We run microsurgery trials and training courses in the laboratories of hospitals and universities, and we build our equipment in our own workshop. Sewing vessels under a millimetre wide tires even good surgeons, and hand tremor decides the result. We need a two-arm teleoperated microsurgery robot on its own table, with a console for a seated surgeon.

The surgeon works from a magnified stereo view and moves both instruments at once, with some commands given without using the hands. The robot must change its own instruments, as an assistant reaching into the field costs time and risks the specimen. If power fails or anyone presses a stop, the arms must hold still, and a person must be able to free the instruments from tissue by hand.

We use it in dry, heated rooms on flat floors, on models and specimens, not on patients. We move it between rooms and repair it ourselves. This is premium equipment: precision and repairability come before price.

| Need | Target |
|---|---|
| Volume | 10 sets a year |
| Load at each instrument tip | 0.2 kg (2 N), any direction |
| Smallest controlled tip step | 0.05 mm |
| Instrument width, last 60 mm | 4 mm at most |
| Free height, lens to field | 190 mm at least |
| Further instruments within the robot's reach | 4 |
| Time for one change | 15 s at most |
| Surgeon's pupil distance | 58 to 70 mm |
| Push on the console at 1.5 m height (IEC 60601-1) | 150 N without tipping |
| Surgeon's forearms leaning on the console | 300 N |
| Person standing on its foot area | 800 N |
| Doorway to pass | 1,200 x 2,000 mm |
| Mass of the whole set | 170 kg at most |
| Supply | 230 V, 400 W |

---

**1. What the tip asks of the arm**

The load is small: 2 N. The 0.05 mm step is the hard target. On a 35 mm gear radius, 0.04 mm of tooth play would become 0.2 mm at a tip 188 mm from its joint. The three large axes of each arm therefore need drives without play, and encoders on their outputs.

**2. The arms hang over the field**

Arms standing beside the specimen would fill the space that the assistant and specimen need. I hang both from a beam on one 60 x 60 column, with the microscope on the beam's nose. The yaw axes are 150 mm apart. Turned 34° inward, the tips meet under the lens about 8 mm apart and 217 mm below it.

**3. The elbow motor stays at the shoulder**

A motor at the elbow would put 128 g on the end of a 120 mm link, and need about 226 g more counterweight at 68 mm. Instead, a parallelogram with a 28 mm crank tilts the drive unit, and both motors sit above the shoulder. The price is force in the front link: at the end of travel the link closes to 36°, and 0.38 N·m becomes 23 N (0.38 / (0.028 x sin 36°)).

A 0.63 kg stainless disc at 68 mm gives 0.42 N·m against about 0.53 N·m from the drive unit and instrument (0.45 kg, estimated, at 120 mm).

Yaw, shoulder and elbow each use a pair of 0.24 mm tungsten cables from a 6 mm capstan. At 0.79 N·m the shoulder cable pulls 23 N (0.79 / 0.035); one cable breaks at 115 N.

| Axis | Needs | Has |
|---|---|---|
| Yaw | 0.58 N·m (2 N x 291 mm); 0.60 to leave a holder clip | 0.07 x 9.65 = 0.68 N·m |
| Shoulder | 0.24 N·m (2 N x 120 mm), plus under 0.2 imbalance | 0.07 x 11.3 = 0.79 N·m |
| Elbow | 0.38 N·m (2 N x 188.5 mm) | 0.79 N·m |
| Roll | 0.021 N·m (2 N x 10.5 mm, wrist bent) | 0.011 x 5 = 0.055 N·m |
| Wrist pitch | 13 N in the tendon (21 N·mm / 1.6 mm), plus about 13 N of spring | 40 N at the screw |
| Each jaw | 7.5 N (12 N·mm / 1.6 mm), plus the spring | 40 N |
| Holder | 0.04 N·m to reach 180°/s in 0.1 s; 0.055 to hold a neck while the roll axis twists | 0.3 N·m |

Roll may use gears. Their 0.08 mm of play on a 22.5 mm radius moves a fully bent tip by only 0.04 mm.

**4. Instruments carry no motors or wires**

Motors in each instrument would mean eighteen per set and electrical contacts at every change. I put three 10 mm gear motors in each drive unit. Their lead screws move push rods, which hook onto three sliders in the instrument's head. Loops of 0.2 mm tungsten cable run from there to the wrist and jaws.

The shaft is a 3.6 x 2.8 mm stainless tube. It bends about 0.25 mm under 2 N sideways (72 mm cantilever, I = 5.2 mm⁴). The 4 mm limit leaves little room to stiffen it.

**5. The roll axis does the coupling**

A separate latch motor would add mass at the end of the link. Instead the holder grips the instrument's neck by its flats while the roll axis twists a bayonet through 30°. The same twist engages the hooks. Ramps with a slope of 0.06 lock by friction, and one longer pin allows only one orientation.

The holder is a fan of five slots on an 80 mm radius: four instruments and one empty slot. At 20° pitch the necks stand 27.8 mm apart, so the 29 mm socket clears the neighbour's longest pin by at least 1.9 mm. Acetal spring fingers let a neck go at about 5 N. At 119 mm from the yaw axis that takes 0.60 N·m, just inside the yaw motor's rating.

With the shoulder at 84° the socket stands 4 mm above the stored heads, and the holder turns beneath it. The lift moves the socket 2 mm sideways, so yaw and holder must follow in step.

**6. The console is a horseshoe around the surgeon**

Legs at the front corners would obstruct the knees and pedals. One steel mast at the back of a curved steel base carries the forearm ring, hand controls and viewer.

- **Hand controls:** they repeat the robot's joint chain as far as wrist pitch, and only sense. Force feedback would need motors on every axis, and nobody asked for it. Weights and a spring balance them. To keep tremor from the tips, the controller must filter the hands' motion and scale it down; that software isn't in the model yet, and its effect is to be tested.
- **Forearm load:** 300 N acts 598 mm ahead of the mast, a moment of 179 N·m. It pulls each upper M5 ring screw with about 0.9 kN. Closed 60 x 120 x 4 boxes behind the ring take the torsion.
- **Viewer:** it swings on two friction swivels and a ball mount. Each eyepiece slides by 8.5 mm.
- **Pedals:** two rocker foot switches, with two contacts each, take commands without the hands.
- **Tipping:** the mast's weight sits at the rear. The pedal tray is therefore 10 mm steel, low and well forward. Elsewhere the mass limit favours aluminium covers.

**7. Stopping, and the leads**

Stop buttons on the robot and on both console knobs open one two-channel relay. The motors lose supply and brakes hold yaw, shoulder, elbow and roll. The large motors' 0.1 N·m brakes give 0.97 N·m at the yaw and 1.13 N·m at shoulder and elbow, against 0.60 N·m at most. The wrist's lead screws have a slope of only 0.06 (0.5 / (3.14 x 2.7)), and so lock by friction. Without a brake on roll, only the drive's friction would keep a bent instrument from turning under a side load. Its motor's 0.01 N·m power-off brake gives 0.05 N·m at the socket against 0.021, and fingers can still slip it. At worst they must also undo the 0.055 N·m that twisted the bayonet shut, 7.2 N in all ((0.05 + 0.055) / 0.0145). Its 15 g and 2 W are in the counterweight and power sums. To free tissue, one hand holds the instrument's neck while two fingers of the other turn the socket back 25°; the hooks let go and springs open the jaws.

Leads loop behind the drive unit, climb the rear link, pass the 11 mm bore of the yaw shaft and run down inside the column to the electronics box. A plug on the drive unit's side bar lets the unit come off alone.

**8. Making ten sets a year**

No moulds or dies pay at this volume.

- **Arm and beam parts:** milled 6061; links in 7075. Pockets are open to the cutter.
- **The arms' shafts, wheels and barrels:** turned, with bearing seats bored from an open end.
- **Column:** sawn from extruded profile and tapped at both ends.
- **Rods, sliders, jaws, socket:** 420 stainless, hardened; rods and sliders are then ground.
- **Instrument heads and frames:** turned titanium.
- **Arm and viewer covers:** sintered PA12, mostly 2 to 3 mm walls.
- **Console covers:** mostly laser-cut and folded 5052, with inside radius equal to thickness; the arm pads, side pods, scroll cover and socket hump are sintered PA12.
- **Console base and mast:** welded steel; the aluminium ring is welded separately and bolted on.
- **Bought:** motors, encoders, bearings, microscope, eyepieces, power supplies, pedals, castors, carbon tubes and stool.

**9. Assembly and service**

1. Weld the table frame; fit its top and feet.
2. Bolt column, base plate and beam floor together.
3. Fit the yaw cartridges.
4. Stack each shoulder on its shaft; press the link bearings in while the hoops are empty.
5. Fit the motors and wind the cables onto their pegs.
6. Build each drive unit from the barrel outward and pin it into the links.
7. Hang the arms; fit yaw drives, counterweights and the two working instruments.
8. Fit the holder with its four instruments, then beam, microscope and electronics. Screw the robot to its table.
9. Build the console from the base upward, with the apron last.
10. Calibrate and teach the slots.

For tendon service, two screws free the instrument's nose cap, which slides down the shaft with the sleeve. The console's electronics lie behind an apron held by three screws.

**10. Check against the brief**

| Target | Verdict |
|---|---|
| 10 sets a year | Not shown yet: no piece that we make needs its own mould or die, but the workshop hours per set have to be worked out |
| 2 N at the tip | Met in drive torque, by the table above; friction to be tested |
| 0.05 mm step | To be tested. The 19-bit encoders resolve 3.5 µm at 291 mm, but 0.03 mm of hook play at mid-stroke is 0.2 mm at the tip (0.03 x 10.5 / 1.6). The controller must step across it, or the target is missed there |
| 4 mm over 60 mm | Met: the shaft is 3.6 mm. The fork that holds the jaws is 3 x 3 mm, and would be 4.2 mm across square corners, so these are turned down to 3.9 mm |
| 190 mm free height | Met: 217 mm |
| Four further instruments | Four are stored; that both arms reach every one without touching the others is to be tested |
| 15 s change | To be tested. The shoulder swing takes 0.9 s each way. The left arm needs the holder turned 118° to the empty slot; clearances there need proving |
| Pupils 58 to 70 mm | Met: 55 to 72 mm |
| 150 N push | To be tested: estimated 183 N. A 6 mm pedal tray would leave 154 N, a thin margin; at 10 mm it has 10 kg more, 0.45 m ahead of the rear wheels, which adds 29 N (10 x 9.81 x 0.45 / 1.5) |
| 300 N from the forearms | To be tested; the ring should sink about 2 mm |
| 800 N on the foot area | To be tested. A person standing over one ball castor puts nearly all 800 N on it, too much for a 15 mm ball rated for 50 kg (490 N). The 22 mm balls are rated for 130 kg (1,275 N), and so bear the person and their share of the tray, about 90 N each. Midway between the two castors they share the load; the plates are to be tested |
| Doorway | Met: 1,612 mm high; 1,024 mm wide over the base, 1,094 mm with brake levers outward |
| 170 kg | To be weighed: estimated 142 kg, and the console's steel could bring it near 158 kg |
| 230 V, 400 W | Missed if everything runs at its rating: rated loads total 361 W before the servo boards' logic, the encoders and supply losses, and at the usual 90% efficiency they alone draw 401 W (361 / 0.9). The controller must cap the motors' combined power; that cap has to be worked out, and the draw then measured |
| Price | Not costed |

Accepted weaknesses: at full wrist pitch the shut jaws turn only about ±48°. The arm joints have gaps instead of rubbing seals, for low friction, so they must stay dry. The housings of the pedal tray's ball castors clear the floor by 5 mm, so door sills need a ramp, no steeper than 1 in 40: its crest, midway between front and rear wheels 551 mm apart, then takes 6.9 mm (551 / 2 / 40) of the 9.8 mm under the tray.

Not accepted: the robot's table stands on levelling feet, so it must be carried between rooms, and the need to move it easily is missed. Four M6 screws from below hold the robot to the top, so that it can't slide off on the way. To end that lift the table needs castors with screw-down feet, and a wider stance for them has to be worked out. Under legs 396 mm apart, with the castors swung 40 mm inward, a sideways push of about 46 N at the beam would tip table and robot, an estimated 34 kg (34 x 9.81 x 0.158 / 1.15). On its feet, as drawn, about 57 N does so (34 x 9.81 x 0.198 / 1.15), so the table needs the wider stance even without castors.

Open points, not yet in the model that follows:

- **These hold up its release:** the table's castors and their stance; the controller's software, with its tremor filter and power cap.

design.py (build123d, millimetres) builds the pieces and their assembly, and ends with product, the parts list, where each made piece names the folder of its shop programs. Its other words: bodies: what moves as one, the first standing still; joins: how the copies of a body hold; joints: a tree, each at 0 in the pose drawn; stops: copies that meet at the end of a range; loops: pins that close a linkage; couples: gears, screws, belts and cables; springs: their two ends; cables: drawn only; order: each copy with the way it comes from, and how far; show: about six seconds of the product at work; beside: lies by the product; bends: pressed aside as the other moves; carries: the load of its use; yearly: how many are made in a year; spec: the ratings, loads, sizes and flows of such a product; drives: what moves each axis; tools: tool points with their payload; tolerances: datums, sizes and fits that matter, by piece. Part 1 of 6:

FILE: design.py
"""Two-arm microsurgery robot with automatic instrument exchange, on its table, and the surgeon's console."""

import functools
import math
from contextlib import contextmanager

from build123d import *


# Table
TABLE_L, TABLE_W, TABLE_H, TOP_T, EDGE_T = 720, 480, 570, 22, 1
LEG, LEG_WALL, LEG_X, LEG_Y, LEG_FOOT_Z, FOOT_PLATE_T = 40, 2, 318, 198, 36, 10
RAIL_W, RAIL_H, RAIL_WALL, RAIL_SCREW_X = 20, 30, 1.5, 220

# Base, column and beam, measured from the column's axis
COLUMN_X, COLUMN, COLUMN_L, CORE = 275, 60, 476, 15
BASE_Z, BASE_T, BASE_FRONT, BASE_REAR, BASE_HALF, FOOT_INSET = 594, 16, -461, 65, 145, 16
HOLD_DOWNS = [(-415, -129), (-415, 129), (25, -110), (25, 110)]  # beside the feet, for screws from under the table's top
OPENING_X, OPENING_D = -339, 76
BOX_FRONT, BOX_H, SHEET_T, BOX_BLOCK_X = -123, 80, 1.5, -85
FLOOR_Z, FLOOR_T, BEAM_H, BEAM_ROOF, BEAM_HALF, BEAM_REAR, NOSE_X = 1086, 8, 58, 3, 32, 33, -303
YAW_X, YAW_Y, FORK_R = -294, 75, 36
YAW_MOTOR = (-252, 34)
HOLDER_X, HOLDER_SERVO_X, HOLDER_HOUSING_H = -191, -111, 124
SCOPE_X, COLLAR_Z, COLLAR_D, COLLAR_H, COLLAR_FLAT, SCOPE_L = -400, 1141, 72, 85, 34, 161
BEAM_SCREWS = [(x, s * y) for x, y in ((-85, 28), (-130, 28), (-175, 28), (-298, 14)) for s in (-1, 1)]
ROOT_SCREWS = [(x, s * y) for x, y in ((-CORE, 27), (CORE, 27), (27, CORE)) for s in (-1, 1)]  # their heads lie in the column's slots
BEAM_DOWELS, WINDOW_Z = [(-50, -27.5), (-298, 0)], (18, 68)
HOUSING_SCREWS = [(24, 0), (52, 0)]
NOSE_SCREWS, NOSE_CABLE, NOSE_WALL, COLLAR_SCREWS = (12, 44), 28, 10, (42, 68)
SUPPLY_AT, CONTROLLER_AT, RELAY_AT, BOARD_AT = (-50, 95), (-88, 10), (-15, 44), (-35, -84)
BOARD_L, BOARD_W, BOARD_T, BOARD_INSET = 160, 100, 1.6, 5
ARM_PLUGS, READER_PLUGS = [(x, 42) for x in (-52, -8, 36)], [(x, 42) for x in (-31, 13, 57)]  # on the servo board
SMALL_PLUGS, POWER_PLUG, BUS_PLUG = [(x, -42) for x in (-54, -32, -10, 12, 34)], (71, 16), (71, -16)
ROLL_READER_PLUG, LOGIC_PLUG = (56, -42), (-73, 22)
HAND_PLUGS, PEDAL_PLUGS, EARTH_AT, CONSOLE_EARTH_AT = [(-50, -42), (-25, -42)], [(20, -42), (45, -42)], (34, 128), (-300, -70)
PANEL_INLET_Y, PANEL_STOP_Y, PANEL_LINK_Y, PANEL_Z, PANEL_SCREW_Y = 112, 60, 0, 40, (-20, 90)
BOARD_STANDOFFS, CONTROLLER_H, CAMERA_UNIT_GAP, CAMERA_UNIT_H = (8, 40), 30, 10, 22
PANEL_EARTH_Y, COVER_EARTH, PLATFORM_EARTH = 85.5, (45, 64), (-290, -100)

# Arm, measured from where the yaw and shoulder axes cross
SHOULDER_Z, YAW_ANGLE, LINK_ANGLE, UNIT_ANGLE, LEVER_ANGLE = 965, 34, 19, 28, 29
LINK_L, CRANK, LINK_T, STEM_W, HOOP_IN, HOOP_OUT, HOOP_RISE, EYE_D = 120, 28, 9, 13, 29.2, 33, 25, 13
DRUM_R, DRUM_HALF, SLOT_HALF, SLOT_FRONT, SLOT_REAR, HOUSING_R, COVER_T = 40, 31, 11, 3, 20, 51, 2
SHOULDER_RANGE = (-45, 85)
DECK_Z, DECK_T, FLANGE_Z, FLANGE_T, CARTRIDGE_H = 38, 5, 79, 5, 36
WEIGHT_D, WEIGHT_T, LEVER_L, LEVER_Y, LEVER_H, LEVER_W, LEVER_T, LEVER_FOOT = 76, 18, 68, 37, 33, 9, 8, 4
WHEEL_D, YAW_WHEEL_D, CAPSTAN_D, CABLE_D, CABLE_Z, CABLE_BAND = 70, 60, 6, 0.24, 10.5, 2.6
OUTBOARD_Z, JOINT_RING, PILOT_H, BLOCK_DOWELS = 17, (49, 34), 1, [(-33.5, -9.5), (33.5, 9.5)]
YAW_RANGE, YAW_STOP_R, SHOULDER_STOP_R, OVERRUN = 90, 22, 13.5, 2  # the hard stops lie just past the drives' limits
MOTOR_X, MOTOR_Z, MOTOR_Y, MOTOR_D, MOTOR_PCD = 18, 61, 2, 32, 22
CHEEK_Y, CHEEK_T, WHEEL_Y, WHEEL_T, SPACER_T, READER_R = 20, 6, 9, 7, 1.5, 21
BLOCK_SCREWS = [(s * 33.5, s * y) for s in (-1, 1) for y in (0, 19)]
CHEEK_SCREW_X, DRUM_COVER_SCREW, WIRE_HOLE_X = 16, (27, 36), -42.5
PEG_R, PEG_SPREAD, YAW_PEG_R, YAW_PEG_SPREAD, YAW_NOTCH, PEG_WAIST, PEG_H = 31, (12, 33), 27.5, (13, 33), 78, 4.5, 2.3
SEAT_GRIP = 0.01  # a bearing's outer ring in its N7 seat, fitted with retaining compound
YAW_WHEEL_Z, YAW_WHEEL_T, YAW_MOUNT_H, YAW_MOUNT_T = 130, 9, 17, 3

# Drive unit, measured along the instrument from the rear pivot
UNIT_REAR, UNIT_FRONT, UNIT_R, LOBE_X, LOBE_R, LOBE_END, PLATE_T = -74, 48, 27, 34, 9, 14, 6
BAR_IN, BAR_OUT, BAR_HALF, BAR_CHAMFER = 23.5, 28.5, 9, 3
SEAT_Z, SPINDLE_END, SOCKET_D, SOCKET_END, BAYONET_TWIST = 52, 56.1, 29, 60, 30
RAMP_SLOPE, RAMP_ACROSS, RAMP_ALONG, WAVE_H, TIES_Z, TIE_T = 0.06, (6, 11.9), (-5, 3.4), 0.6, (-52, -30), 0.9
BAYONET_PINS, PIN_FOOT, TAKE_UP = {60: 3.2, 180: 4.2, 300: 3.2}, 7.15, 8  # lengths by angle; the long pin passes one notch only
ROLL_RING, RING_THICK, ROLL_READER_X, READER_LEAD, READER_H, READER_GAP = (39, 26), 1.2, 16.25, (14.5, 0), 2.5, 0.3
ROD_MAGNET = (-1.5, 7)  # beside the lead screw
MODULE, WHEEL_TEETH, PINION_TEETH, GEAR_Z, GEAR_W, BACKLASH = 0.5, 90, 18, -65, 4, 0.04
PINION_BORE, PINION_FLAT = 3.04, 1.275
ROLL_X = MODULE * (WHEEL_TEETH + PINION_TEETH) / 2
BARREL_D, BARREL_BORE, BULKHEAD_Z, BULKHEAD_T, BARREL_SCREWS = 33, 30, 9, 3, (-58, 38)
SCREW_R, ROD_R, NUT_Z, NUT_H, LEAD, STROKE = 9.5, 5.55, 19, 6, 0.5, 3.3
MOUNT_LEGS, ROLL_FACE, ROLL_LEAD = [(26.5, -8.5), (26.5, 8.5)], -56.5, (36.5, 0)
END_SCREWS = {-1: [(-19, -9), (-19, 9)], 1: [(20, -10), (20, 10)]}

# Instrument, measured from the top of its head
HEAD_D, FLANGE_D, NECK_AF, NECK_Z, NECK_END, BAYONET_Z, DIMPLE_Z = 17, 19, 14, 14.5, 22, 3.25, 6.2
NECK_TAPER = 8  # of each flat, so that the neck enters the holder one way round only
SLEEVE_D, SLEEVE_BORE, SLEEVE_Z, SLEEVE_END, CAP_SCREWS = 16, 14.4, 25, 66, [(-4.9, 0), (4.9, 0)]
SHAFT_D, SHAFT_BORE, SHAFT_Z, SHAFT_END, PITCH_Z, WRIST_L, JAW_L, JAW_OPEN, PIN_D = 3.6, 2.8, 59, 121, 126, 4.5, 6, 15, 0.8
GUIDE_PINS, WRIST_PIN_D, IDLER_SPAN = (115.5, 119), 1, 2.4
WRIST_STOP, JAW_STOP, TENDON_D, TENDON_R, PITCH_ANCHOR, JAW_ANCHOR = 110.5, 122.5, 0.2, 1.6, (0.9, 1.3), (0.45, 0.7, 1.75)
TONGUE_HALF, CLEVIS_HALF, CLEVIS_BORE, IDLER_D, IDLER_W, BALL_D = 0.5, 1.25, 2.1, 2, 0.7, 0.6
SLIDER_R, SLIDER_D, STEM_D, TAIL_D, HOOK_Z, HOOK_T, HOOK_NECK, HOOK_LEAD, TIE_Z = 3.6, 2.6, 1.9, 1.6, 3.6, 0.8, 1.2, 0.2, 48.5
CUP_Z, WALL_Z, SPRING_L, SPIGOT_L, SLIDER_COLLAR, WINDOW_END, FRAME_END = 9, 15, 16, 3, 6, 57, 64.5
ROLLER_X, ROLLER_Z, ROLLER_D, ROLLER_W, ROLLER_PITCH = 0.9, 42, 2.5, 3, 3.1
FLARE_R, FLARE_L = 4, 1.6  # the mouth of the frame's bore, over which the tendons slide
FRAME_Z = WALL_Z + SPRING_L

# Instrument holder
HOLDER_Z, HOLDER_R, HOLDER_RIM, SLOT_PITCH, SLOTS, HOLDER_T, COMB_T, HUB_SCREW_X = 907, 80, 88, 20, 5, 5, 1.5, 13
HOLDER_SHAFT_L, FINGER_ROOT, FINGER_IN, FINGER_W, BARB_Y, BARB_ANGLE, CLIP_PRELOAD = 200, 66, 7.6, 2.9, 6.4, 25, 0.2

# Console, in its own frame: +x toward the surgeon
CONSOLE_AT, CONSOLE_TURN, STOOL_AT = (895, -930), -51, (708, 30)
HOOP_X, HOOP_R, HOOP_W, HOOP_H, HOOP_WALL, HOOP_END, HOOP_Z = 100, 482, 60, 50, 3, 74, 119
TIP_L, TIP_H, TIP_CASTOR, REAR_CASTOR, CONSOLE_FLOOR_T, CONSOLE_FRONT = 65, 44, 45, (-275, 228), 12, 5
PLATFORM_Z, PLATFORM_R, PLATFORM_T = 221, 505, 2
MAST_REAR, MAST_FRONT, MAST_W, MAST_WALL, MAST_TOP, MAST_CAP = -258, -198, 120, 5, 1432, 12
PLINTH_REAR, PLINTH_FRONT, PLINTH_HALF, PLINTH_TOP = -320, -112, 152, 332.5
COWL_HALF, COWL_SPLIT, COWL_TOP, SPINE_HALF, SPINE_TOP, STEP_TOP, HOOD_Z = 150, -262, 655, 78, 1214, 1335, 1138
RING_X, RING_R, RING_T, RING_Z, RING_PLATE_T, RING_FROM, RING_TO, RING_LOW = 85, 475, 12, 838, 8, 141, 53, (675, 772)
REST_X, REST_Z, REST_W, REST_T, REST_HALF, KNOB_Y, KNOB_D, KNOB_H = 400, 745, 60, 20, 350, 308, 76, 81
POST_X, POST_Z, STRUT_Y, STRUT_H, HANGER_X, HANGER_T = 10, 868, 185, 62, 85, 6
CONTROL_X, CONTROL_Y, CONTROL_Z, CONTROL_DROP = 140, 116, 961, 39
CONTROL_LINK, CONTROL_CRANK, CONTROL_FIN, FOREARM_L, FOREARM_TAIL = 160, 25, 18, 190, 58
CONTROL_POSE = {-1: (10, 19, 25), 1: (6, 9, 42)}  # link ahead of plumb, forearm over level, pen over the forearm
BOOM_Z, SWIVEL_X, RAIL_Z, VIEWER_SWIVEL_X, VIEWER_ARM_Z, DROP_X, TILT_Z = 1588, 200, 1436, 356, 1380, 469, 1278
VIEWER_X, VIEWER_L, VIEWER_HALF, VIEWER_Z, VIEWER_H, EYE_Y = 456, 88, 62, 1188, 78, 32
EYE_TRAVEL = (-4.5, 4)  # each eyepiece slides, for pupils 55 to 72 apart
TRAY_Z, TRAY_T, TREAD_POST_L, TREAD_T, TRAY_REAR, TRAY_FRONT, TRAY_HALF = 9.8, 10, 50, 5, -34, 456, 340
PEDAL_AT, HEEL_X = ((175, -100), (175, 118)), 347


# ---------------------------------------------------------------- features

CUT, KEEP = Mode.SUBTRACT, Mode.INTERSECT
PITCH = {1.6: 0.35, 2: 0.4, 2.5: 0.45, 3: 0.5, 4: 0.7, 5: 0.8, 6: 1, 8: 1.25, 10: 1.5, 12: 1.75}
CLEAR = {1.6: 1.8, 2: 2.2, 2.5: 2.9, 3: 3.4, 4: 4.5, 5: 5.5, 6: 6.6, 8: 9, 10: 11}
CENTRE = [(0, 0)]
SIDE = Plane.ZX  # sketch in (z, x), depth along y
END = Plane.YZ  # sketch in (y, z), depth along x
FRONT = Plane.XZ  # sketch in (x, z), depth along -y
GREY, GREEN, BLUE, TAN, AMBER, PINK = "#c4c4c4", "#a3bd96", "#4f93dd", "#b59a82", "#dba552", "#dfc0d0"
AL, AL_SHEET, STEEL, STAINLESS, NYLON, ACETAL = "aluminium 6061-T6", "aluminium 5052-H32", "mild steel S235", "stainless steel 303", "PA12", "acetal (POM)"
PIECES, SHAPES = {}, {}


def made(name, material, finish, **words):
    """Enters a piece that the shop makes."""
    def enter(function):
        PIECES[name] = {"folder": function.__name__[5:], "material": material, "finish": finish, **words}
        SHAPES[name] = functools.cache(function)
        return SHAPES[name]
    return enter


def bought(name, article, **words):
    """Enters a piece that is bought."""
    def enter(function):
        PIECES[name] = {"bought": article, **words}
        SHAPES[name] = functools.cache(function)
        return SHAPES[name]
    return enter


def thread(m, start, stop, male=False):
    return {"male": male, "d": m, "pitch": PITCH[m], "from": list(start), "to": list(stop)}


def threads(m, points, z0, z1):
    return [thread(m, (*p, z0), (*p, z1)) for p in points]


def polar(radius, angle):
    return radius * math.cos(math.radians(angle)), radius * math.sin(math.radians(angle))


def ring(radius, count, start=0):
    return [polar(radius, start + k * 360 / count) for k in range(count)]


def corners(x, y, centre=(0, 0)):
    return [(centre[0] + i * x, centre[1] + j * y) for i in (-1, 1) for j in (-1, 1)]


def radial(angle):
    """A plane through the z axis that faces outward at that angle; its sketch is (sideways, z)."""
    return Plane(origin=(0, 0, 0), x_dir=(*polar(1, angle + 90), 0), z_dir=(*polar(1, angle), 0))


def joined(bends):
    """A face from (start, middle, end) of each corner's arc, with straight lines between them."""
    edges = []
    for (a, m, b), following in zip(bends, bends[1:] + bends[:1]):
        if (b - a).length > 1e-6:
            edges.append(Edge.make_three_point_arc(a, m, b) if m is not None else Edge.make_line(a, b))
        if (following[0] - b).length > 1e-6:
            edges.append(Edge.make_line(b, following[0]))
    return Face(Wire(edges))


def outline(*points):
    """A face through corners (x, y). A third number rounds the corner, or chamfers it if negative."""
    spots, bends = [Vector(*p[:2]) for p in points], []
    for k, point in enumerate(points):
        here, size = spots[k], point[2] if len(point) > 2 else 0
        back, on = (spots[k - 1] - here).normalized(), (spots[(k + 1) % len(spots)] - here).normalized()
        if size > 0:
            half = math.acos(back.dot(on)) / 2
            reach = size / math.tan(half)
            bends.append((here + back * reach, here + (back + on).normalized() * (size / math.sin(half) - size), here + on * reach))
        else:
            bends.append((here - back * size, None, here - on * size))
    return joined(bends)


def wrap(*circles):
    """A face whose edge runs anticlockwise round circles (x, y, r) like a belt; a negative r is a hollow."""
    normals, bends = [], []
    for (x0, y0, r0), (x1, y1, r1) in zip(circles, circles[1:] + circles[:1]):
        normals.append(math.degrees(math.atan2(y1 - y0, x1 - x0) - math.acos((r0 - r1) / math.hypot(x1 - x0, y1 - y0))))
    for k, (x, y, r) in enumerate(circles):
        start, turn = normals[k - 1], (normals[k] - normals[k - 1]) % 360 - 360 * (r < 0)
        bends.append(tuple(Vector(x, y) + Vector(*polar(r, start + turn * f)) for f in (0, 0.5, 1)))
    return joined(bends)


def oblong(x0, x1, y0, y1, r=0):
    return outline((x0, y0, r), (x1, y0, r), (x1, y1, r), (x0, y1, r))


def arc_slot(radius, width, start, stop):
    """About the origin; its round ends are centred at those angles."""
    at = lambda r, angle, bulge=0: Vector(*polar(r, angle)) + Vector(*polar(bulge, angle + 90))
    inner, outer, middle = radius - width / 2, radius + width / 2, (start + stop) / 2
    return joined([(at(outer, start), at(outer, middle), at(outer, stop)), (at(outer, stop), at(radius, stop, width / 2), at(inner, stop)),
                   (at(inner, stop), at(inner, middle), at(inner, start)), (at(inner, start), at(radius, start, -width / 2), at(outer, start))])


def stop_slot(radius, middle, swing):
    """Lets a 3 mm stop pin swing that far to each side."""
    half = swing - math.degrees(0.2 / radius)
    return arc_slot(radius, 3.4, middle - half, middle + half)


def mirrored(*points):
    """The points of one half, then those of the other half across y = 0."""
    return (*points, *((p[0], -p[1], *p[2:]) for p in reversed(points) if p[1]))


def slab(face, z0, z1, plane=Plane.XY, mode=Mode.ADD):
    extrude(face.moved(plane.offset(z0).location), amount=abs(z1 - z0), dir=plane.z_dir * math.copysign(1, z1 - z0), mode=mode)


def block(x0, x1, y0, y1, z0, z1, r=0, mode=Mode.ADD):
    slab(oblong(x0, x1, y0, y1, r), z0, z1, mode=mode)


def lathe(*points, plane=Plane.XY, at=(0, 0), mode=Mode.ADD):
    """Revolves the half section (radius, z) about the plane's normal."""
    place = plane.location * Pos(*at)
    revolve(outline(*points).moved(place * Plane.XZ.location), Axis(place.position, plane.z_dir), mode=mode)


def rounds(points, d, z0, z1, plane=Plane.XY, mode=Mode.ADD):
    with Locations(*(plane.location * Pos(x, y, (z0 + z1) / 2) for x, y in points)):
        Cylinder(d / 2, abs(z1 - z0), mode=mode)


def holes(points, d, z0, z1, plane=Plane.XY):
    rounds(points, d, z0, z1, plane, CUT)


def drilled(points, d, mouth, floor, plane=Plane.XY):
    """Blind holes that end in the drill's point."""
    way = math.copysign(1, floor - mouth)
    for point in points:
        lathe((0, mouth), (d / 2, mouth), (d / 2, floor), (0, floor + way * 0.18 * d), plane=plane, at=point, mode=CUT)


def tapped(points, m, mouth, floor, plane=Plane.XY):
    """Blind threads, with the core hole two pitches deeper."""
    way, core = math.copysign(1, floor - mouth), m - PITCH[m]
    deep = floor + way * 2 * PITCH[m]
    for point in points:
        lathe((0, mouth), (m / 2, mouth), (m / 2, floor), (core / 2, floor), (core / 2, deep), (0, deep + way * 0.18 * core), plane=plane, at=point, mode=CUT)


def counterbored(points, m, top, seat, bottom, plane=Plane.XY):
    holes(points, CLEAR[m], top, bottom, plane)
    holes(points, {1.6: 3.3, 2: 4.2, 2.5: 5, 3: 6.2, 4: 7.8, 5: 9.5, 6: 11, 8: 14.5}[m], top, seat, plane)


def countersunk(points, m, top, bottom, plane=Plane.XY):
    """For ISO 10642 heads, 2.24 d across."""
    way, rim = math.copysign(1, bottom - top), 1.12 * m
    for point in points:
        lathe((0, top), (rim, top), (CLEAR[m] / 2, top + way * (rim - CLEAR[m] / 2)), (CLEAR[m] / 2, bottom), (0, bottom), plane=plane, at=point, mode=CUT)


def seat(point, d, mouth, floor, plane=Plane.XY, lead=0.3):
    """A fitting bore with its lead-in chamfer."""
    way = math.copysign(1, floor - mouth)
    lathe((0, mouth), (d / 2 + lead, mouth), (d / 2, mouth + way * lead), (d / 2, floor), (0, floor), plane=plane, at=point, mode=CUT)


def hexagon(af):
    return outline(*ring(af / math.sqrt(3), 6))


def teeth(count):
    """The outline of an involute spur gear, 20 degrees, with a tooth on +x."""
    pitch = MODULE * count / 2
    base, tip, foot, root = pitch * math.cos(math.radians(20)), pitch + MODULE, pitch - MODULE, pitch - 1.25 * MODULE
    involute = lambda r: math.tan(math.acos(base / r)) - math.acos(base / r)
    half = lambda r: math.degrees((math.pi * MODULE / 2 - BACKLASH) / (2 * pitch) + involute(pitch) - involute(max(r, base)))
    bends = []
    for k in range(count):
        for side, radii in ((-1, (foot, pitch, tip)), (1, (tip, pitch, foot))):
            bends.append(tuple(Vector(*polar(r, k * 360 / count + side * half(r))) for r in radii))
        bends.append((bends[-1][-1], Vector(*polar(root, (k + 0.5) * 360 / count)), Vector(*polar(foot, (k + 1) * 360 / count - half(foot)))))
    return joined(bends)


def tray(x0, x1, y0, y1, t, left=0, right=0, front=0, back=0):
    """Folded sheet by its outer sizes: a floor on z = 0 and a wall of that height on each side named. Inside radius t."""
    bend, gap = 2 * t, 0.5
    xa, xb, ya, yb = x0 + bend * bool(left), x1 - bend * bool(right), y0 + bend * bool(front), y1 - bend * bool(back)
    block(xa, xb, ya, yb, 0, t)
    for height, edge, way in ((left, x0, 1), (right, x1, -1)):
        if height:
            slab(outline((edge + way * bend, 0), (edge, 0, bend), (edge, height), (edge + way * t, height), (edge + way * t, t, t), (edge + way * bend, t)), -ya, -yb, FRONT)
            block(edge, edge + way * t, y0, y1, bend + t, height)
    for height, edge, way in ((front, y0, 1), (back, y1, -1)):
        if height:
            slab(outline((edge + way * bend, 0), (edge, 0, bend), (edge, height), (edge + way * t, height), (edge + way * t, t, t), (edge + way * bend, t)), xa, xb, END)
            block(x0 + (t + gap) * bool(left), x1 - (t + gap) * bool(right), edge, edge + way * t, bend + t, height)


def box_tube(w, h, wall, length):
    """Hollow section along z from 0, corners of twice the wall."""
    block(-w / 2, w / 2, -h / 2, h / 2, 0, length, 2 * wall)
    block(wall - w / 2, w / 2 - wall, wall - h / 2, h / 2 - wall, 0, length, wall, CUT)


def tube(d, bore, z0, z1):
    rounds(CENTRE, d, z0, z1)
    holes(CENTRE, bore, z0, z1)


# ---------------------------------------------------------------- standard parts

SCREW_KINDS = {"cap": ("ISO4762", "Cap screw"), "button": ("ISO7380", "Button screw"), "flat": ("ISO10642", "Countersunk screw"), "set": ("ISO4026", "Set screw"), "tapping": ("TAPPING", "Tapping screw")}
CAP_HEAD = {1.6: 3, 2: 3.8, 2.5: 4.5, 3: 5.5, 4: 7, 5: 8.5, 6: 10, 8: 13}
FLANGES = {"F684": 10.3, "F686": 15}
KEY = {1.6: 1.5, 2: 1.5, 2.5: 2, 3: 2.5, 4: 3, 5: 4, 6: 5, 8: 6}
BEARINGS = {"684": (4, 9, 4), "F684": (4, 9, 4), "686": (6, 13, 5), "F686": (6, 13, 5), "688": (8, 16, 5), "6801": (12, 21, 5), "6804": (20, 32, 7), "6706": (30, 37, 4)}


def make_screw(kind, m, length):
    tip = ((0, -length), (m / 2, -length, -0.12 * m))
    with BuildPart() as screw:
        if kind == "cap":
            lathe(*tip, (m / 2, 0), (CAP_HEAD[m] / 2, 0), (CAP_HEAD[m] / 2, m, -0.08 * m), (0, m))
            slab(hexagon(KEY[m]), 0.45 * m, m, mode=CUT)
        elif kind == "button":
            lathe(*tip, (m / 2, 0), (0.95 * m, 0), (0.95 * m, 0.08 * m), (0.8 * m, 0.3 * m), (0.4 * m, 0.55 * m), (0, 0.55 * m))
            slab(hexagon(0.62 * m), 0.2 * m, m, mode=CUT)
        elif kind == "flat":
            lathe(*tip, (m / 2, -0.62 * m), (1.12 * m, 0), (0, 0))
            slab(hexagon(0.62 * m), -0.4 * m, 0, mode=CUT)
        elif kind == "set":
            lathe(*tip, (m / 2, 0), (0, 0))
            slab(hexagon(0.48 * m), -0.5 * m, 0, mode=CUT)
        else:
            lathe((0, -length), (0.1 * m, -length), (m / 2, 0.8 * m - length), (m / 2, 0), (0.95 * m, 0), (0.95 * m, 0.45 * m), (0.62 * m, 0.83 * m), (0, 0.83 * m))
            slab(hexagon(0.62 * m), 0.4 * m, m, mode=CUT)
    return screw.part


def make_ring(d, bore, height):
    with BuildPart() as part:
        tube(d, bore, 0, height)
    return part.part


def make_race(d, bore, height, outer):
    """A bearing's ring, with its edges broken on the side of its seat."""
    edge = -0.15
    with BuildPart() as race:
        lathe((bore / 2, 0, edge * (not outer)), (d / 2, 0, edge * outer), (d / 2, height, edge * outer), (bore / 2, height, edge * (not outer)))
    return race.part


def make_flanged_race(d, bore, height, flange):
    with BuildPart() as race:
        lathe((bore / 2, 0), (d / 2, 0, -0.15), (d / 2, height - 1), (flange / 2, height - 1), (flange / 2, height), (bore / 2, height))
    return race.part


def make_dowel(d, length):
    with BuildPart() as pin:
        lathe((0, 0), (d / 2, 0, -0.1 * d), (d / 2, length, -0.1 * d), (0, length))
    return pin.part


def make_standoff(m, length):
    """Male and female."""
    with BuildPart() as standoff:
        slab(hexagon({3: 5.5, 4: 7}[m]), 0, length)
        rounds(CENTRE, m, -m - 2, 0)
        holes(CENTRE, m, length - 2.2 * m, length)
    return standoff.part


def make_nut(m, height):
    with BuildPart() as nut:
        slab(hexagon({4: 7, 6: 10, 8: 13}[m]), 0, height)
        holes(CENTRE, m, 0, height)
    return nut.part


def make_thumb_screw(m, length):
    """Its knurl isn't drawn."""
    with BuildPart() as screw:
        lathe((0, -length), (m / 2, -length, -0.1 * m), (m / 2, 0), (2 * m, 0, -0.3), (2 * m, m - 0.5, -0.3), (0, m - 0.5))
    return screw.part


def make_disc_spring(d, bore, thick, free):
    """Unloaded; its rim stands on z = 0."""
    with BuildPart() as spring:
        lathe((d / 2, 0), (d / 2, thick), (bore / 2, free), (bore / 2, free - thick))
    return spring.part


def make_bush(hole, length, flange):
    """Lines a cable's hole from z = 0 down."""
    r, bore = hole / 2 - 0.03, hole / 2 - 0.75
    with BuildPart() as bush:
        lathe((bore, -length, 0.3), (r, -length), *([(r, 0), (r + flange, 0), (r + flange, 1)] if flange else [(r, 0)]), (bore, 1 if flange else 0, 0.3))
    return bush.part


def make_grommet(hole, bore, panel):
    """The panel lies under z = 0."""
    r, lip = hole / 2, 2
    with BuildPart() as grommet:
        lathe((bore / 2, lip, 0.4), (r + lip, lip, 0.8), (r + lip, 0, 0.8), (r, 0), (r, -panel), (r + lip, -panel, 0.8), (r + lip, -panel - lip, 0.8), (bore / 2, -panel - lip, 0.4))
    return grommet.part


TIE_BASE, TIE_BASE_H, TIE_W = 12.7, 3.2, 2.5


def make_tie_mount(bundle):
    """Sticks on z = 0; its tie holds leads that run along x."""
    half, middle = TIE_BASE / 2, [(0, TIE_BASE_H + bundle / 2)]
    with BuildPart() as mount:
        block(-half, half, -half, half, 0, TIE_BASE_H - 0.2, 1)
        rounds(middle, bundle + 2, -TIE_W / 2, TIE_W / 2, END)
        holes(middle, bundle, -TIE_W, TIE_W, END)
    return mount.part


def standard(name, article, function, *sizes, **words):
    if name not in PIECES:
        bought(name, article, **words)(functools.partial(function, *sizes))
    return name


# ---------------------------------------------------------------- table

RAIL_X, RAIL_Y = LEG_X + (LEG - RAIL_W) / 2, LEG_Y + (LEG - RAIL_W) / 2
TOP_SCREWS = corners(RAIL_SCREW_X, RAIL_Y) + [(-RAIL_X, 0), (RAIL_X, 0)]
LEG_L = TABLE_H - TOP_T - LEG_FOOT_Z - FOOT_PLATE_T


@made("Table top", "plywood", "#dcdcdc paint")
def make_table_top():
    x, y = TABLE_L / 2 - EDGE_T, TABLE_W / 2 - EDGE_T
    with BuildPart() as top:
        block(-x, x, -y, y, 0, TOP_T, 5)
        drilled(TOP_SCREWS, 3, 0, 16)
        holes(shifted(HOLD_DOWNS, (COLUMN_X, 0)), CLEAR[6], 0, TOP_T)
    return top.part


@bought("Edge band", "ABS edging tape 22 x 1", material="ABS", finish="black plastic", grams=55, flexible=True)
def make_edge_band():
    x, y = TABLE_L / 2, TABLE_W / 2
    with BuildPart() as band:
        block(-x, x, -y, y, 0, TOP_T, 5 + EDGE_T)
        block(EDGE_T - x, x - EDGE_T, EDGE_T - y, y - EDGE_T, 0, TOP_T, 5, CUT)
    return band.part


@made("Table leg", STEEL, GREY + " paint")
def make_table_leg():
    with BuildPart() as leg:
        box_tube(LEG, LEG, LEG_WALL, LEG_L)
    return leg.part


@made("Leg plate", STEEL, GREY + " paint")
def make_leg_plate():
    with BuildPart() as plate:
        block(-LEG / 2, LEG / 2, -LEG / 2, LEG / 2, 0, FOOT_PLATE_T, 2 * LEG_WALL)
        holes(CENTRE, 10, 0, FOOT_PLATE_T)
    return plate.part


def table_rail(length, screws):
    with BuildPart() as rail:
        box_tube(RAIL_W, RAIL_H, RAIL_WALL, length)
        for d, reach in ((4.5, RAIL_H), (10, -RAIL_H)):  # the screw bears on the upper wall
            holes([(length / 2 + s, 0) for s in screws], d, 0, reach, SIDE)
    return rail.part


@made("Long rail", STEEL, GREY + " paint")
def make_long_rail():
    return table_rail(2 * LEG_X - LEG, (-RAIL_SCREW_X, RAIL_SCREW_X))


@made("Short rail", STEEL, GREY + " paint")
def make_short_rail():
    return table_rail(2 * LEG_Y - LEG, (0,))


@bought("Table foot", "levelling foot M10 x 30, base 48", material="PA6", finish="black plastic", grams=70, threads=[thread(10, (0, 0, 0), (0, 0, 30), True)])
def make_table_foot():
    with BuildPart() as foot:
        lathe((0, -LEG_FOOT_Z), (24, -LEG_FOOT_Z, 3), (24, -17, 4), (13, -17), (13, 0), (5, 0), (5, 30, -1), (0, 30))
    return foot.part


# ---------------------------------------------------------------- base, column, beam

BASE_FEET = [(x, s * (BASE_HALF - FOOT_INSET)) for x in (BASE_FRONT + FOOT_INSET, BASE_REAR - FOOT_INSET) for s in (-1, 1)]
SUPPLY_SCREWS, CONTROLLER_SCREWS, RELAY_SCREWS = corners(57, 32), [(0, -36), (0, 36)], [(-24, 0), (24, 0)]
BOARD_HOLES = corners(BOARD_L / 2 - BOARD_INSET, BOARD_W / 2 - BOARD_INSET)
BOX_BLOCK_Y, BOX_SCREW_Z, PANEL_SCREW_X = BASE_HALF - SHEET_T - 4, 6, BASE_REAR - 10
GUSSET_HOLE = 24


def shifted(points, by):
    return [(x + by[0], y + by[1]) for x, y in points]


BASE_BOLTS = shifted(SUPPLY_SCREWS, SUPPLY_AT) + shifted(CONTROLLER_SCREWS, CONTROLLER_AT) + shifted(RELAY_SCREWS, RELAY_AT) + [(BOX_BLOCK_X + 7, s * BOX_BLOCK_Y) for s in (-1, 1)]


@made("Base plate", AL, GREY + " anodised")
def make_base_plate():
    with BuildPart() as plate:
        block(BASE_FRONT, BASE_REAR, -BASE_HALF, BASE_HALF, 0, BASE_T, 3)
        holes([(OPENING_X, 0)], OPENING_D, 0, BASE_T)
        holes(BASE_FEET, 8, 0, BASE_T)
        counterbored(corners(CORE, CORE), 8, 0, 8.5, BASE_T)
        counterbored(BASE_BOLTS, 3, 0, 8, BASE_T)
        tapped(shifted(BOARD_HOLES, BOARD_AT) + [(PANEL_SCREW_X, y) for y in PANEL_SCREW_Y], 3, BASE_T, BASE_T - 7)
        tapped([EARTH_AT], 4, BASE_T, BASE_T - 9)
        tapped(HOLD_DOWNS, 6, 0, 10)
    return plate.part


@bought("Base foot", "levelling foot M8 x 26, base 30, with rubber pad", material="stainless steel 304", finish="#c8ccd8 paint", grams=45, threads=[thread(8, (0, 0, 12), (0, 0, 38), True)])
def make_base_foot():
    with BuildPart() as foot:
        lathe((0, 0), (15, 0, -1), (15, 7), (7, 12), (4, 12), (4, 38, -0.8), (0, 38))
    return foot.part


def column_section():
    """Outline and voids of a 60 x 60 profile with two 8 mm slots a face."""
    half, edge = COLUMN / 2, []
    slot = ((-4, 0), (-4, 2), (-8.25, 2), (-8.25, 5), (-4.5, 9), (4.5, 9), (8.25, 5), (8.25, 2), (4, 2), (4, 0))
    face = [(half, 1.5 - half), *((half - deep, middle + across) for middle in (-CORE, CORE) for across, deep in slot), (half, half - 1.5)]
    arm = [(11.5, -7.5), (19, -7.5), (23.5, -4.5), (27.8, -4.5), (27.8, 4.5), (23.5, 4.5), (19, 7.5), (11.5, 7.5)]
    void = []
    for _ in range(4):
        edge, void = edge + face, void + arm
        face, arm = [(-y, x) for x, y in face], [(-y, x) for x, y in arm]
    return edge, void


@made("Column", "aluminium 6063-T6", GREY + " anodised")
def make_column():
    edge, void = column_section()
    with BuildPart() as column:
        slab(outline(*edge), 0, COLUMN_L)
        slab(outline(*void), 0, COLUMN_L, mode=CUT)
        holes(corners(CORE, CORE), 6.75, 0, COLUMN_L)
        holes(corners(CORE, CORE), 8, 0, 22)
        holes(corners(CORE, CORE), 8, COLUMN_L - 22, COLUMN_L)
        slab(oblong(-4.5, 4.5, *WINDOW_Z, 4.2), -COLUMN, -25, END, CUT)  # the leads come out here, inside the box; its edge is rounded by hand
    return column.part


@bought("Gusset", "die-cast corner bracket 40 x 46 x 58 for slot 8", material="aluminium A380", finish=GREY + " paint", grams=70)
def make_gusset():
    with BuildPart() as gusset:
        slab(outline((0, 0), (-40, 0), (-40, -5), (-5, -46), (0, -46)), -29, 29, FRONT)
        block(-40, -5, -25, 25, -46, -5, mode=CUT)
        holes([(-GUSSET_HOLE, -CORE), (-GUSSET_HOLE, CORE)], 6.6, -5, 0)
        holes([(-CORE, -GUSSET_HOLE), (CORE, -GUSSET_HOLE)], 6.6, -5, 0, END)
    return gusset.part


@bought("Slot nut", "T-slot nut for profile, slot 8, M6, steel", material=STEEL, finish="zinc steel", grams=13, threads=[thread(6, (0, 0, 1.2), (0, 0, -6.4))])
def make_slot_nut():
    with BuildPart() as nut:
        slab(outline((-6.75, 0), (-6.75, -4), (-4.35, -6.4), (4.35, -6.4), (6.75, -4), (6.75, 0), (3.9, 0), (3.9, 1.2), (-3.9, 1.2), (-3.9, 0)), -8, 14, END)
        holes(CENTRE, 6, -7, 2)
    return nut.part


def beam_outline():
    return wrap(*mirrored((BEAM_REAR - 4, BEAM_HALF - 4, 4), (-195, BEAM_HALF + 50, -50), (YAW_X, YAW_Y, FORK_R), (NOSE_X - 15, 28, -15)))


def yaw_mount_place(side):
    """The yaw motor's axis, with +x toward the yaw axis."""
    x, y = YAW_MOTOR
    return Pos(x, side * y) * Rot(0, 0, math.degrees(math.atan2(side * (YAW_Y - y), YAW_X - x)))


YAW_SPAN = math.hypot(YAW_X - YAW_MOTOR[0], YAW_Y - YAW_MOTOR[1])
MOUNT_FEET, SERVO_LEAD = [(-19, -7), (-19, 7)], (HOLDER_SERVO_X + 27, 11)
CARTRIDGE_SCREWS, SERVO_SCREWS = ring(27, 4, 45), [(0, -13), (0, 13), (26, 0)]


@made("Beam floor", AL, GREY + " anodised")
def make_beam_floor():
    with BuildPart() as floor:
        slab(beam_outline(), 0, FLOOR_T)
        holes(corners(CORE, CORE), 9, 0, FLOOR_T)
        holes(CENTRE, 18, 0, FLOOR_T)  # cable way
        holes([(-COLUMN / 2 - GUSSET_HOLE, s * CORE) for s in (-1, 1)], 6, 0, FLOOR_T)
        holes([(HOLDER_X, 0), (HOLDER_SERVO_X, 0)], 18, 0, FLOOR_T)
        holes([SERVO_LEAD], 7, 0, FLOOR_T)  # the servo's lead
        counterbored(shifted(HOUSING_SCREWS, (HOLDER_X, 0)), 4, FLOOR_T, FLOOR_T - 4.2, 0)
        counterbored(shifted(SERVO_SCREWS, (HOLDER_SERVO_X, 0)), 3, FLOOR_T, FLOOR_T - 3.2, 0)
        counterbored(BEAM_SCREWS, 3, 0, 3.2, FLOOR_T)
        holes(ROOT_SCREWS, 4.5, 0, FLOOR_T)
        holes(BEAM_DOWELS, 2.98, 0, FLOOR_T)
        for side in (-1, 1):
            seat((YAW_X, side * YAW_Y), 40, 0, FLOOR_T)
            counterbored(shifted(CARTRIDGE_SCREWS, (YAW_X, side * YAW_Y)), 4, FLOOR_T, FLOOR_T - 4.2, 0)
            holes([(YAW_MOTOR[0], side * YAW_MOTOR[1])], 7, FLOOR_T - 4.6, FLOOR_T)
            seat((YAW_MOTOR[0], side * YAW_MOTOR[1]), 9 - SEAT_GRIP, FLOOR_T, FLOOR_T - 4)  # a 684 bearing for the end of the yaw motor's shaft
            holes([tuple((yaw_mount_place(side) * Pos(*foot)).position)[:2] for foot in MOUNT_FEET], 3, 0, FLOOR_T)
    return floor.part


@made("Beam", AL, GREY + " anodised")
def make_beam():
    """Screwed to the floor all round the column, the two are one closed box."""
    wall, nose, corner = 9, NOSE_WALL, 9
    with BuildPart() as beam:
        slab(beam_outline(), 0, BEAM_H)
        fillet(beam.faces().sort_by(Axis.Z)[-1].edges(), 3)
        slab(wrap(*mirrored((BEAM_HALF - wall - corner, BEAM_HALF - wall - corner, corner), (-192, BEAM_HALF + 47, -47 - wall), (YAW_X, YAW_Y, FORK_R - 4), (NOSE_X + nose - 19, 26, -19))), 0, BEAM_H - BEAM_ROOF, mode=CUT)
        tapped(BEAM_SCREWS, 3, 0, 9)
        tapped(ROOT_SCREWS, 4, 0, 10)
        drilled(BEAM_DOWELS, 3.02, 0, 6)
        holes([(-23, 0)], 5, BEAM_H - BEAM_ROOF, BEAM_H)
        holes([(0, z) for z in NOSE_SCREWS], 5, NOSE_X - 1, NOSE_X + nose + 1, END)
        holes([(0, NOSE_CABLE)], 7, NOSE_X - 1, NOSE_X + nose + 1, END)
    return beam.part


@made("Box cover", AL_SHEET, GREY + " paint")
def make_box_cover():
    """Drawn upside down; it reaches over the rear panel."""
    notch = COLUMN / 2 + 0.5
    with BuildPart() as cover:
        tray(BOX_FRONT, BASE_REAR, -BASE_HALF, BASE_HALF, SHEET_T, left=BOX_H, front=BOX_H, back=BOX_H)
        block(-notch, BASE_REAR, -notch, notch, 0, SHEET_T, mode=CUT)
        holes([(BOX_H - BOX_SCREW_Z, BOX_BLOCK_X)], 3.4, -BASE_HALF, BASE_HALF, SIDE)
        holes([(BOX_H - COVER_EARTH[1], COVER_EARTH[0])], 4.5, -BASE_HALF, 0, SIDE)  # earth stud
    return cover.part


PANEL_H, PANEL_HALF = BOX_H - SHEET_T - 0.2, BASE_HALF - 2 * SHEET_T


@made("Rear panel", AL_SHEET, "#aebcc2 paint")
def make_rear_panel():
    """x is the height over the base plate, z points into the box; the upper wall closes the notch behind the column."""
    with BuildPart() as panel:
        tray(0, PANEL_H, -PANEL_HALF, PANEL_HALF, SHEET_T, left=16, right=BASE_REAR - COLUMN / 2 - 1)
        block(PANEL_Z - 20, PANEL_Z + 20, PANEL_INLET_Y - 13.75, PANEL_INLET_Y + 13.75, 0, SHEET_T, mode=CUT)  # IEC C14 inlet with switch
        holes([(PANEL_Z, PANEL_STOP_Y)], 22.3, 0, SHEET_T)  # 22 mm stop button
        holes([(PANEL_Z, PANEL_LINK_Y)], 16.2, 0, SHEET_T)  # link socket with an M16 body
        holes([(PANEL_Z, PANEL_EARTH_Y)], 4.5, 0, SHEET_T)  # earth stud
        for k in range(8):
            block(20, 60, -120 + 10 * k, -116 + 10 * k, 0, SHEET_T, 1.5, CUT)  # vents
        holes([(y, BASE_REAR - PANEL_SCREW_X) for y in PANEL_SCREW_Y], 3.4, 0, SHEET_T, END)
    return panel.part


@made("Cover block", AL, "aluminium")
def make_cover_block():
    with BuildPart() as part:
        block(-6, 13, -4, 4, 0, 12)
        holes([(7, 0)], 3, 0, 12)
        holes([(BOX_SCREW_Z, 0)], 3, -4, 4, SIDE)
    return part.part


# ---------------------------------------------------------------- microscope

BRACKET_REACH, COLLAR_RISE, NECK_H = SCOPE_X + COLLAR_FLAT - NOSE_X, COLLAR_Z - FLOOR_Z - FLOOR_T, 76
SCOPE_SCREWS = ring(12, 3)


@made("Microscope bracket", AL, GREY + " anodised")
def make_microscope_bracket():
    """From the beam's nose, where x = 0, to the flat of the collar."""
    top = COLLAR_RISE + COLLAR_H - 3
    with BuildPart() as bracket:
        slab(outline((0, -6), (0, BEAM_H), (-26, BEAM_H + 6, 10), (-46, top, 5), (BRACKET_REACH, top), (BRACKET_REACH, COLLAR_RISE + 14), (-50, COLLAR_RISE + 14, 8), (-32, -6, 4)), -12, 12, FRONT)
        counterbored([(0, z) for z in NOSE_SCREWS], 5, BRACKET_REACH, -22, 0, END)
        counterbored([(0, COLLAR_RISE + z) for z in COLLAR_SCREWS], 4, 0, BRACKET_REACH + 14, BRACKET_REACH, END)
        holes([(0, NOSE_CABLE)], 7, BRACKET_REACH, 0, END)  # cable way
    return bracket.part


@made("Microscope collar", AL, GREY + " anodised")
def make_microscope_collar():
    r = COLLAR_D / 2
    with BuildPart() as collar:
        lathe((27, 0, -0.5), (r, 0, -1), (r, COLLAR_H, -2), (20, COLLAR_H), (20, COLLAR_H - 4.5), (0, COLLAR_H - 4.5), (0, NECK_H), (27, NECK_H))
        block(COLLAR_FLAT, r + 1, -r, r, 0, COLLAR_H, mode=CUT)
        holes(SCOPE_SCREWS, 4.5, NECK_H, COLLAR_H)
        holes([(0, z) for z in COLLAR_SCREWS], 4, 20, r, END)
    return collar.part


SCOPE = "4K stereo zoom microscope camera, x4 to x10, 12 V 15 W"


@bought("Microscope", SCOPE, material="aluminium", finish=TAN + " paint", grams=950, threads=threads(4, SCOPE_SCREWS, NECK_H, NECK_H - 8))
def make_microscope():
    with BuildPart() as scope:
        lathe((0, 3 - SCOPE_L), (24, 3 - SCOPE_L), (24, -SCOPE_L), (31, -SCOPE_L, 2), (31, 8 - SCOPE_L), (29, 14 - SCOPE_L), (31, -100), (33, -62), (29, -8), (26.9, -4), (26.9, NECK_H), (0, NECK_H))
        slab(outline((-24, -8, 5), (24, -8, 5), (24, -70, 14), (-24, -70, 14)), -40, 40, FRONT)  # zoom and focus drives
        rounds([(6, -36)], 16, -43, 43, FRONT)
        slab(outline((-14, -52, 6), (14, -52, 6), (14, -96, 10), (-14, -96, 10)), -35, 0, END)
        holes(SCOPE_SCREWS, 4, NECK_H - 8, NECK_H)
    return scope.part


@bought("Microscope objective", SCOPE, material="glass", finish="clear", grams=30)
def make_microscope_objective():
    with BuildPart() as lens:
        rounds(CENTRE, 48, 1 - SCOPE_L, 3 - SCOPE_L)
    return lens.part


# ---------------------------------------------------------------- electrics of the robot

def case(length, width, height, screws):
    with BuildPart() as part:
        block(-length / 2, length / 2, -width / 2, width / 2, 0, height, 2)
        holes(screws, 3, 0, 6)
    return part.part


@bought("Power supply", "medical power supply 230 V to 24 V 400 W, 127 x 76 x 38, fused", material="aluminium", finish="zinc steel", grams=480, threads=threads(3, SUPPLY_SCREWS, 0, 6))
def make_power_supply():
    return case(127, 76, 38, SUPPLY_SCREWS)


@bought("Controller", "real-time controller 24 V 10 W, 1 kHz, CAN and Ethernet, two watchdog contacts and a reset output, stackable", material="aluminium", finish="black plastic", grams=220,
        threads=threads(3, CONTROLLER_SCREWS, 0, 6) + threads(3, CONTROLLER_SCREWS, CONTROLLER_H, CONTROLLER_H - 6))
def make_controller():
    with BuildPart() as controller:
        add(case(58, 84, CONTROLLER_H, CONTROLLER_SCREWS))
        holes(CONTROLLER_SCREWS, 3, CONTROLLER_H - 6, CONTROLLER_H)
    return controller.part


@bought("Camera unit", "camera control unit 24 V 30 W: gives the camera 12 V 15 W, and puts two 4K60 streams and Ethernet on a pair of optical fibres, 28 Gbit/s", material="aluminium", finish="black plastic", grams=180)
def make_camera_unit():
    with BuildPart() as box:
        block(-29, 29, -42, 42, 0, CAMERA_UNIT_H, 2)
        counterbored(CONTROLLER_SCREWS, 3, CAMERA_UNIT_H, 3, 0)
    return box.part


@bought("Safety relay", "two-channel safety relay 24 V, contacts 16 A", material="PA6", finish="yellow plastic", grams=130, threads=threads(3, RELAY_SCREWS, 0, 6))
def make_safety_relay():
    return case(60, 22, 60, RELAY_SCREWS)


@made("Servo board", "FR4", "green")
def make_servo_board():
    with BuildPart() as board:
        block(-BOARD_L / 2, BOARD_L / 2, -BOARD_W / 2, BOARD_W / 2, 0, BOARD_T)
        holes(BOARD_HOLES, 3.2, 0, BOARD_T)
    return board.part


@bought("Mains inlet", "medical mains entry module, IEC C14, 230 V 4 A, switch and two fuses, snap-in", material="PA6", finish="black plastic", grams=25)
def make_mains_inlet():
    with BuildPart() as inlet:
        block(-22, 22, -15.5, 15.5, 0, 3, 2)
        block(-19.9, 19.9, -13.65, 13.65, -24, 0, 1)
        slab(outline((13, -SHEET_T), (14.2, -SHEET_T), (13, -8)), -5, 5, END)
        slab(outline((-13, -SHEET_T), (-14.2, -SHEET_T), (-13, -8)), -5, 5, END)
        block(-18, -1, -12, 12, -12, 3, 2, CUT)
        block(6, 17, -8, 8, 3, 6, 1)
    return inlet.part


@bought("Earth lug", "ring terminal M4 with serrated washer, for the protective earth", material="copper", finish="tin", grams=1)
def make_earth_lug():
    with BuildPart() as lug:
        slab(wrap((0, 0, 4), (12, 0, 2)), 0, 1)
        holes(CENTRE, 4.3, 0, 1)
    return lug.part


@bought("Stop button", "mushroom stop button 22 mm, latching, two NC channels", material="PA6", finish="red plastic", grams=50, threads=[{"male": True, "d": 22, "pitch": 1.5, "from": [0, 0, -13], "to": [0, 0, -0.5]}])
def make_stop_button():
    with BuildPart() as button:
        lathe((0, -45), (10, -45), (10, -13), (11, -13), (11, 0), (14.75, 0), (14.75, 9), (9, 11), (9, 18), (15, 20), (15, 32, 5), (0, 32))
    return button.part


@bought("Stop button nut", "fixing ring M22 x 1.5", material="PA6", finish="grey plastic", grams=4, threads=[{"male": False, "d": 22, "pitch": 1.5, "from": [0, 0, 0], "to": [0, 0, 6]}])
def make_stop_button_nut():
    return make_ring(29, 22, 6)

@bought("Link socket", "hybrid panel socket, M16 body, two optical fibres and four contacts", material="brass", finish="nickel", grams=18, threads=[{"male": True, "d": 16, "pitch": 1.5, "from": [0, 0, -10], "to": [0, 0, 0]}])
def make_link_socket():
    with BuildPart() as socket:
        slab(hexagon(19), 0, 4)
        rounds(CENTRE, 16, -10, 0)
        tube(15, 12, 4, 13)
    return socket.part


@bought("Socket nut", "panel ring M16 x 1.5", material="brass", finish="nickel", grams=2.8, threads=[{"male": False, "d": 16, "pitch": 1.5, "from": [0, 0, 0], "to": [0, 0, 3]}])
def make_socket_nut():
    with BuildPart() as nut:
        slab(hexagon(19), 0, 3)
        holes(CENTRE, 16, 0, 3)
    return nut.part


# ---------------------------------------------------------------- instrument holder

SLOT_ANGLES = [(k - (SLOTS - 1) / 2) * SLOT_PITCH for k in range(SLOTS)]
HUB_BACK, HUB_SET_SCREWS, PULLEY_D, PULLEY_SET_Z = 8.5, (1, 15), 12.2, 3.5


@made("Holder housing", AL, GREY + " anodised")
def make_holder_housing():
    """Hangs from z = 0. Its bore keeps the spacer in line for the shaft; reliefs free the bearings' inner rings."""
    with BuildPart() as housing:
        slab(outline((-15, 0), (62, 0), (62, -46), (15, -46, 5), (15, -HOLDER_HOUSING_H), (-15, -HOLDER_HOUSING_H)), -15, 15, FRONT)
        holes(CENTRE, 11, 0, -HOLDER_HOUSING_H)
        for mouth, way in ((0, -1), (-HOLDER_HOUSING_H, 1)):
            holes(CENTRE, 14, mouth, mouth + 7 * way)
            seat((0, 0), 16 - SEAT_GRIP, mouth, mouth + 5 * way)
        tapped(HOUSING_SCREWS, 4, 0, -11)
    return housing.part


@made("Holder shaft", STAINLESS, "stainless steel")
def make_holder_shaft():
    with BuildPart() as shaft:
        lathe((0, 0), (4, 0, -1), (4, HOLDER_SHAFT_L, -1), (0, HOLDER_SHAFT_L))
    return shaft.part


@bought("Holder spacer", f"aluminium spacer tube 10 x 8.2, cut to {HOLDER_HOUSING_H - 10}", material="aluminium", finish="aluminium", grams=8)
def make_holder_spacer():
    return make_ring(10, 8.2, HOLDER_HOUSING_H - 10)


@made("Holder hub", AL, GREY + " anodised")
def make_holder_hub():
    """The plates lie on the lip, at z = 0."""
    stack = HOLDER_T + COMB_T
    with BuildPart() as hub:
        slab(wrap((0, 0, 8), (31, -5, 3), (31, 5, 3)), -4, 20)
        block(18, 40, -10, 10, 0, 20, mode=CUT)
        block(HUB_BACK, 40, -10, 10, 0, stack + 0.1, mode=CUT)
        seat((0, 0), 8, 20, -4)
        holes([(HUB_SCREW_X, 0)], 3, stack, 20)  # the clamp screw presses the plates on the lip
        holes([(z, 0) for z in HUB_SET_SCREWS], 3, 0, -9, SIDE)
        holes([(28, 0)], 3, -4, 0)
    return hub.part


def fan(rim):
    wing = SLOT_ANGLES[-1] + 11
    with BuildSketch() as sketch:
        Circle(rim)
        add(outline(*mirrored((HUB_BACK, 8), (24, 12, 10), (38, 30, 6), (*polar(52, wing), 6), polar(rim + 10, wing), (2 * rim, 0))), mode=KEEP)
    return sketch.sketch.face()


def neck_half(x):
    """Half the width of an instrument's neck over its flats, that far outward of its axis."""
    return NECK_AF / 2 + x * math.tan(math.radians(NECK_TAPER))


@made("Holder plate", ACETAL, AMBER + " plastic")
def make_holder_plate():
    bottom, mouth = -SLEEVE_D / 2 - 0.05, HOLDER_RIM - HOLDER_R - 3
    with BuildPart() as plate:
        slab(fan(HOLDER_RIM), 0, HOLDER_T)
        for angle in SLOT_ANGLES:
            slot = outline(*mirrored((HOLDER_R + bottom, neck_half(bottom) + 0.1, 4), (HOLDER_R + mouth, neck_half(mouth) + 0.1), (HOLDER_RIM + 1, neck_half(mouth) + 2)))
            slab(slot.rotate(Axis.Z, angle), 0, HOLDER_T, mode=CUT)
        holes([(28, 0)], 3.4, 0, HOLDER_T)
    return plate.part


@made("Clip comb", ACETAL, AMBER + " plastic", flexible=True)
def make_clip_comb():
    """Two spring fingers a slot close behind the instrument's neck and press it home; it takes 5 N to pull it out."""
    along, across = polar(1, 90 - BARB_ANGLE)
    ramp = lambda y: (HOLDER_R + (SLEEVE_D / 2 - CLIP_PRELOAD - y * across) / along, y)
    finger = [(FINGER_ROOT - 3, FINGER_IN), ramp(FINGER_IN), ramp(BARB_Y), (HOLDER_R + 5.5, BARB_Y), (HOLDER_RIM + 2, FINGER_IN + 1), (HOLDER_RIM + 2, FINGER_IN + FINGER_W), (FINGER_ROOT - 3, FINGER_IN + FINGER_W)]
    with BuildPart() as comb:
        slab(fan(FINGER_ROOT), 0, COMB_T)
        for angle in SLOT_ANGLES:
            for s in (-1, 1):
                slab(outline(*((x, s * y) for x, y in finger)).rotate(Axis.Z, angle), 0, COMB_T)
        holes([(28, 0)], 3.4, 0, COMB_T)
    return comb.part


SERVO = "geared servo 34 mm, 24 V 10 W, gearbox 50:1, 0.3 N m, absolute encoder"


@bought("Holder servo case", SERVO, material="aluminium", finish="#a4b4b8 paint", grams=120, threads=threads(3, SERVO_SCREWS, 0, -6))
def make_holder_servo_case():
    with BuildPart() as servo:
        lathe((0, 0), (17, 0), (17, -55, 3), (0, -55))
        slab(wrap((0, 0, 17), (26, 0, 6)), -7, 0)
        holes(SERVO_SCREWS, 3, -6, 0)
        holes(CENTRE, 8, -10, 0)
    return servo.part


@bought("Holder servo output", SERVO, material="steel", finish="steel", grams=15)
def make_holder_servo_output():
    with BuildPart() as shaft:
        rounds(CENTRE, 8, -10, 17)
    return shaft.part


@bought("Holder pulley", "timing pulley GT2, 20 teeth, bore 8", material="aluminium", finish="aluminium", grams=5, threads=[thread(3, (0, -8, PULLEY_SET_Z), (0, -4, PULLEY_SET_Z))])
def make_holder_pulley():
    with BuildPart() as pulley:
        lathe((4, 0), (8, 0), (8, 7.5), (PULLEY_D / 2, 7.5), (PULLEY_D / 2, 14.5), (8, 14.5), (8, 15.5), (4, 15.5))
        holes([(PULLEY_SET_Z, 0)], 3, 0, -9, SIDE)
    return pulley.part


def loop(d0, d1, span, thick, width):
    """A closed band round two wheels on the x axis."""
    with BuildPart() as band:
        slab(wrap((0, 0, d0 / 2 + thick), (span, 0, d1 / 2 + thick)), -width / 2, width / 2)
        slab(wrap((0, 0, d0 / 2), (span, 0, d1 / 2)), -width / 2, width / 2, mode=CUT)
    return band.part


@bought("Holder belt", "timing belt GT2, 200 x 6", material="rubber", finish="black rubber", grams=2)
def make_holder_belt():
    return loop(PULLEY_D, PULLEY_D, HOLDER_SERVO_X - HOLDER_X, 1, 6)


@bought("Shaft collar", "shaft collar DIN 705, bore 8", material="stainless steel 303", finish="stainless steel", grams=8, threads=[thread(3, (0, -8, 4), (0, -4, 4))])
def make_shaft_collar():
    with BuildPart() as collar:
        tube(16, 8, 0, 8)
        holes([(4, 0)], 3, 0, -9, SIDE)
    return collar.part


# ---------------------------------------------------------------- yaw joint but for the cartridge

CEILING = FLOOR_Z - SHOULDER_Z  # the beam's underside, over the shoulder axis
YAW_SHAFT_SCREWS, YAW_COVER_SCREWS, MOTOR_SCREWS = ring(7.75, 3), [polar(40, a) for a in (60, 120, 240, 300)], ring(MOTOR_PCD / 2, 3, 60)
READER_SCREWS = [(0, -5), (0, 5)]
ARM_MOTOR = "flat brushless motor 32 mm, 24 V 30 W, 0.07 N m, with power-off brake 0.1 N m, encoder and a 6 mm round plug"
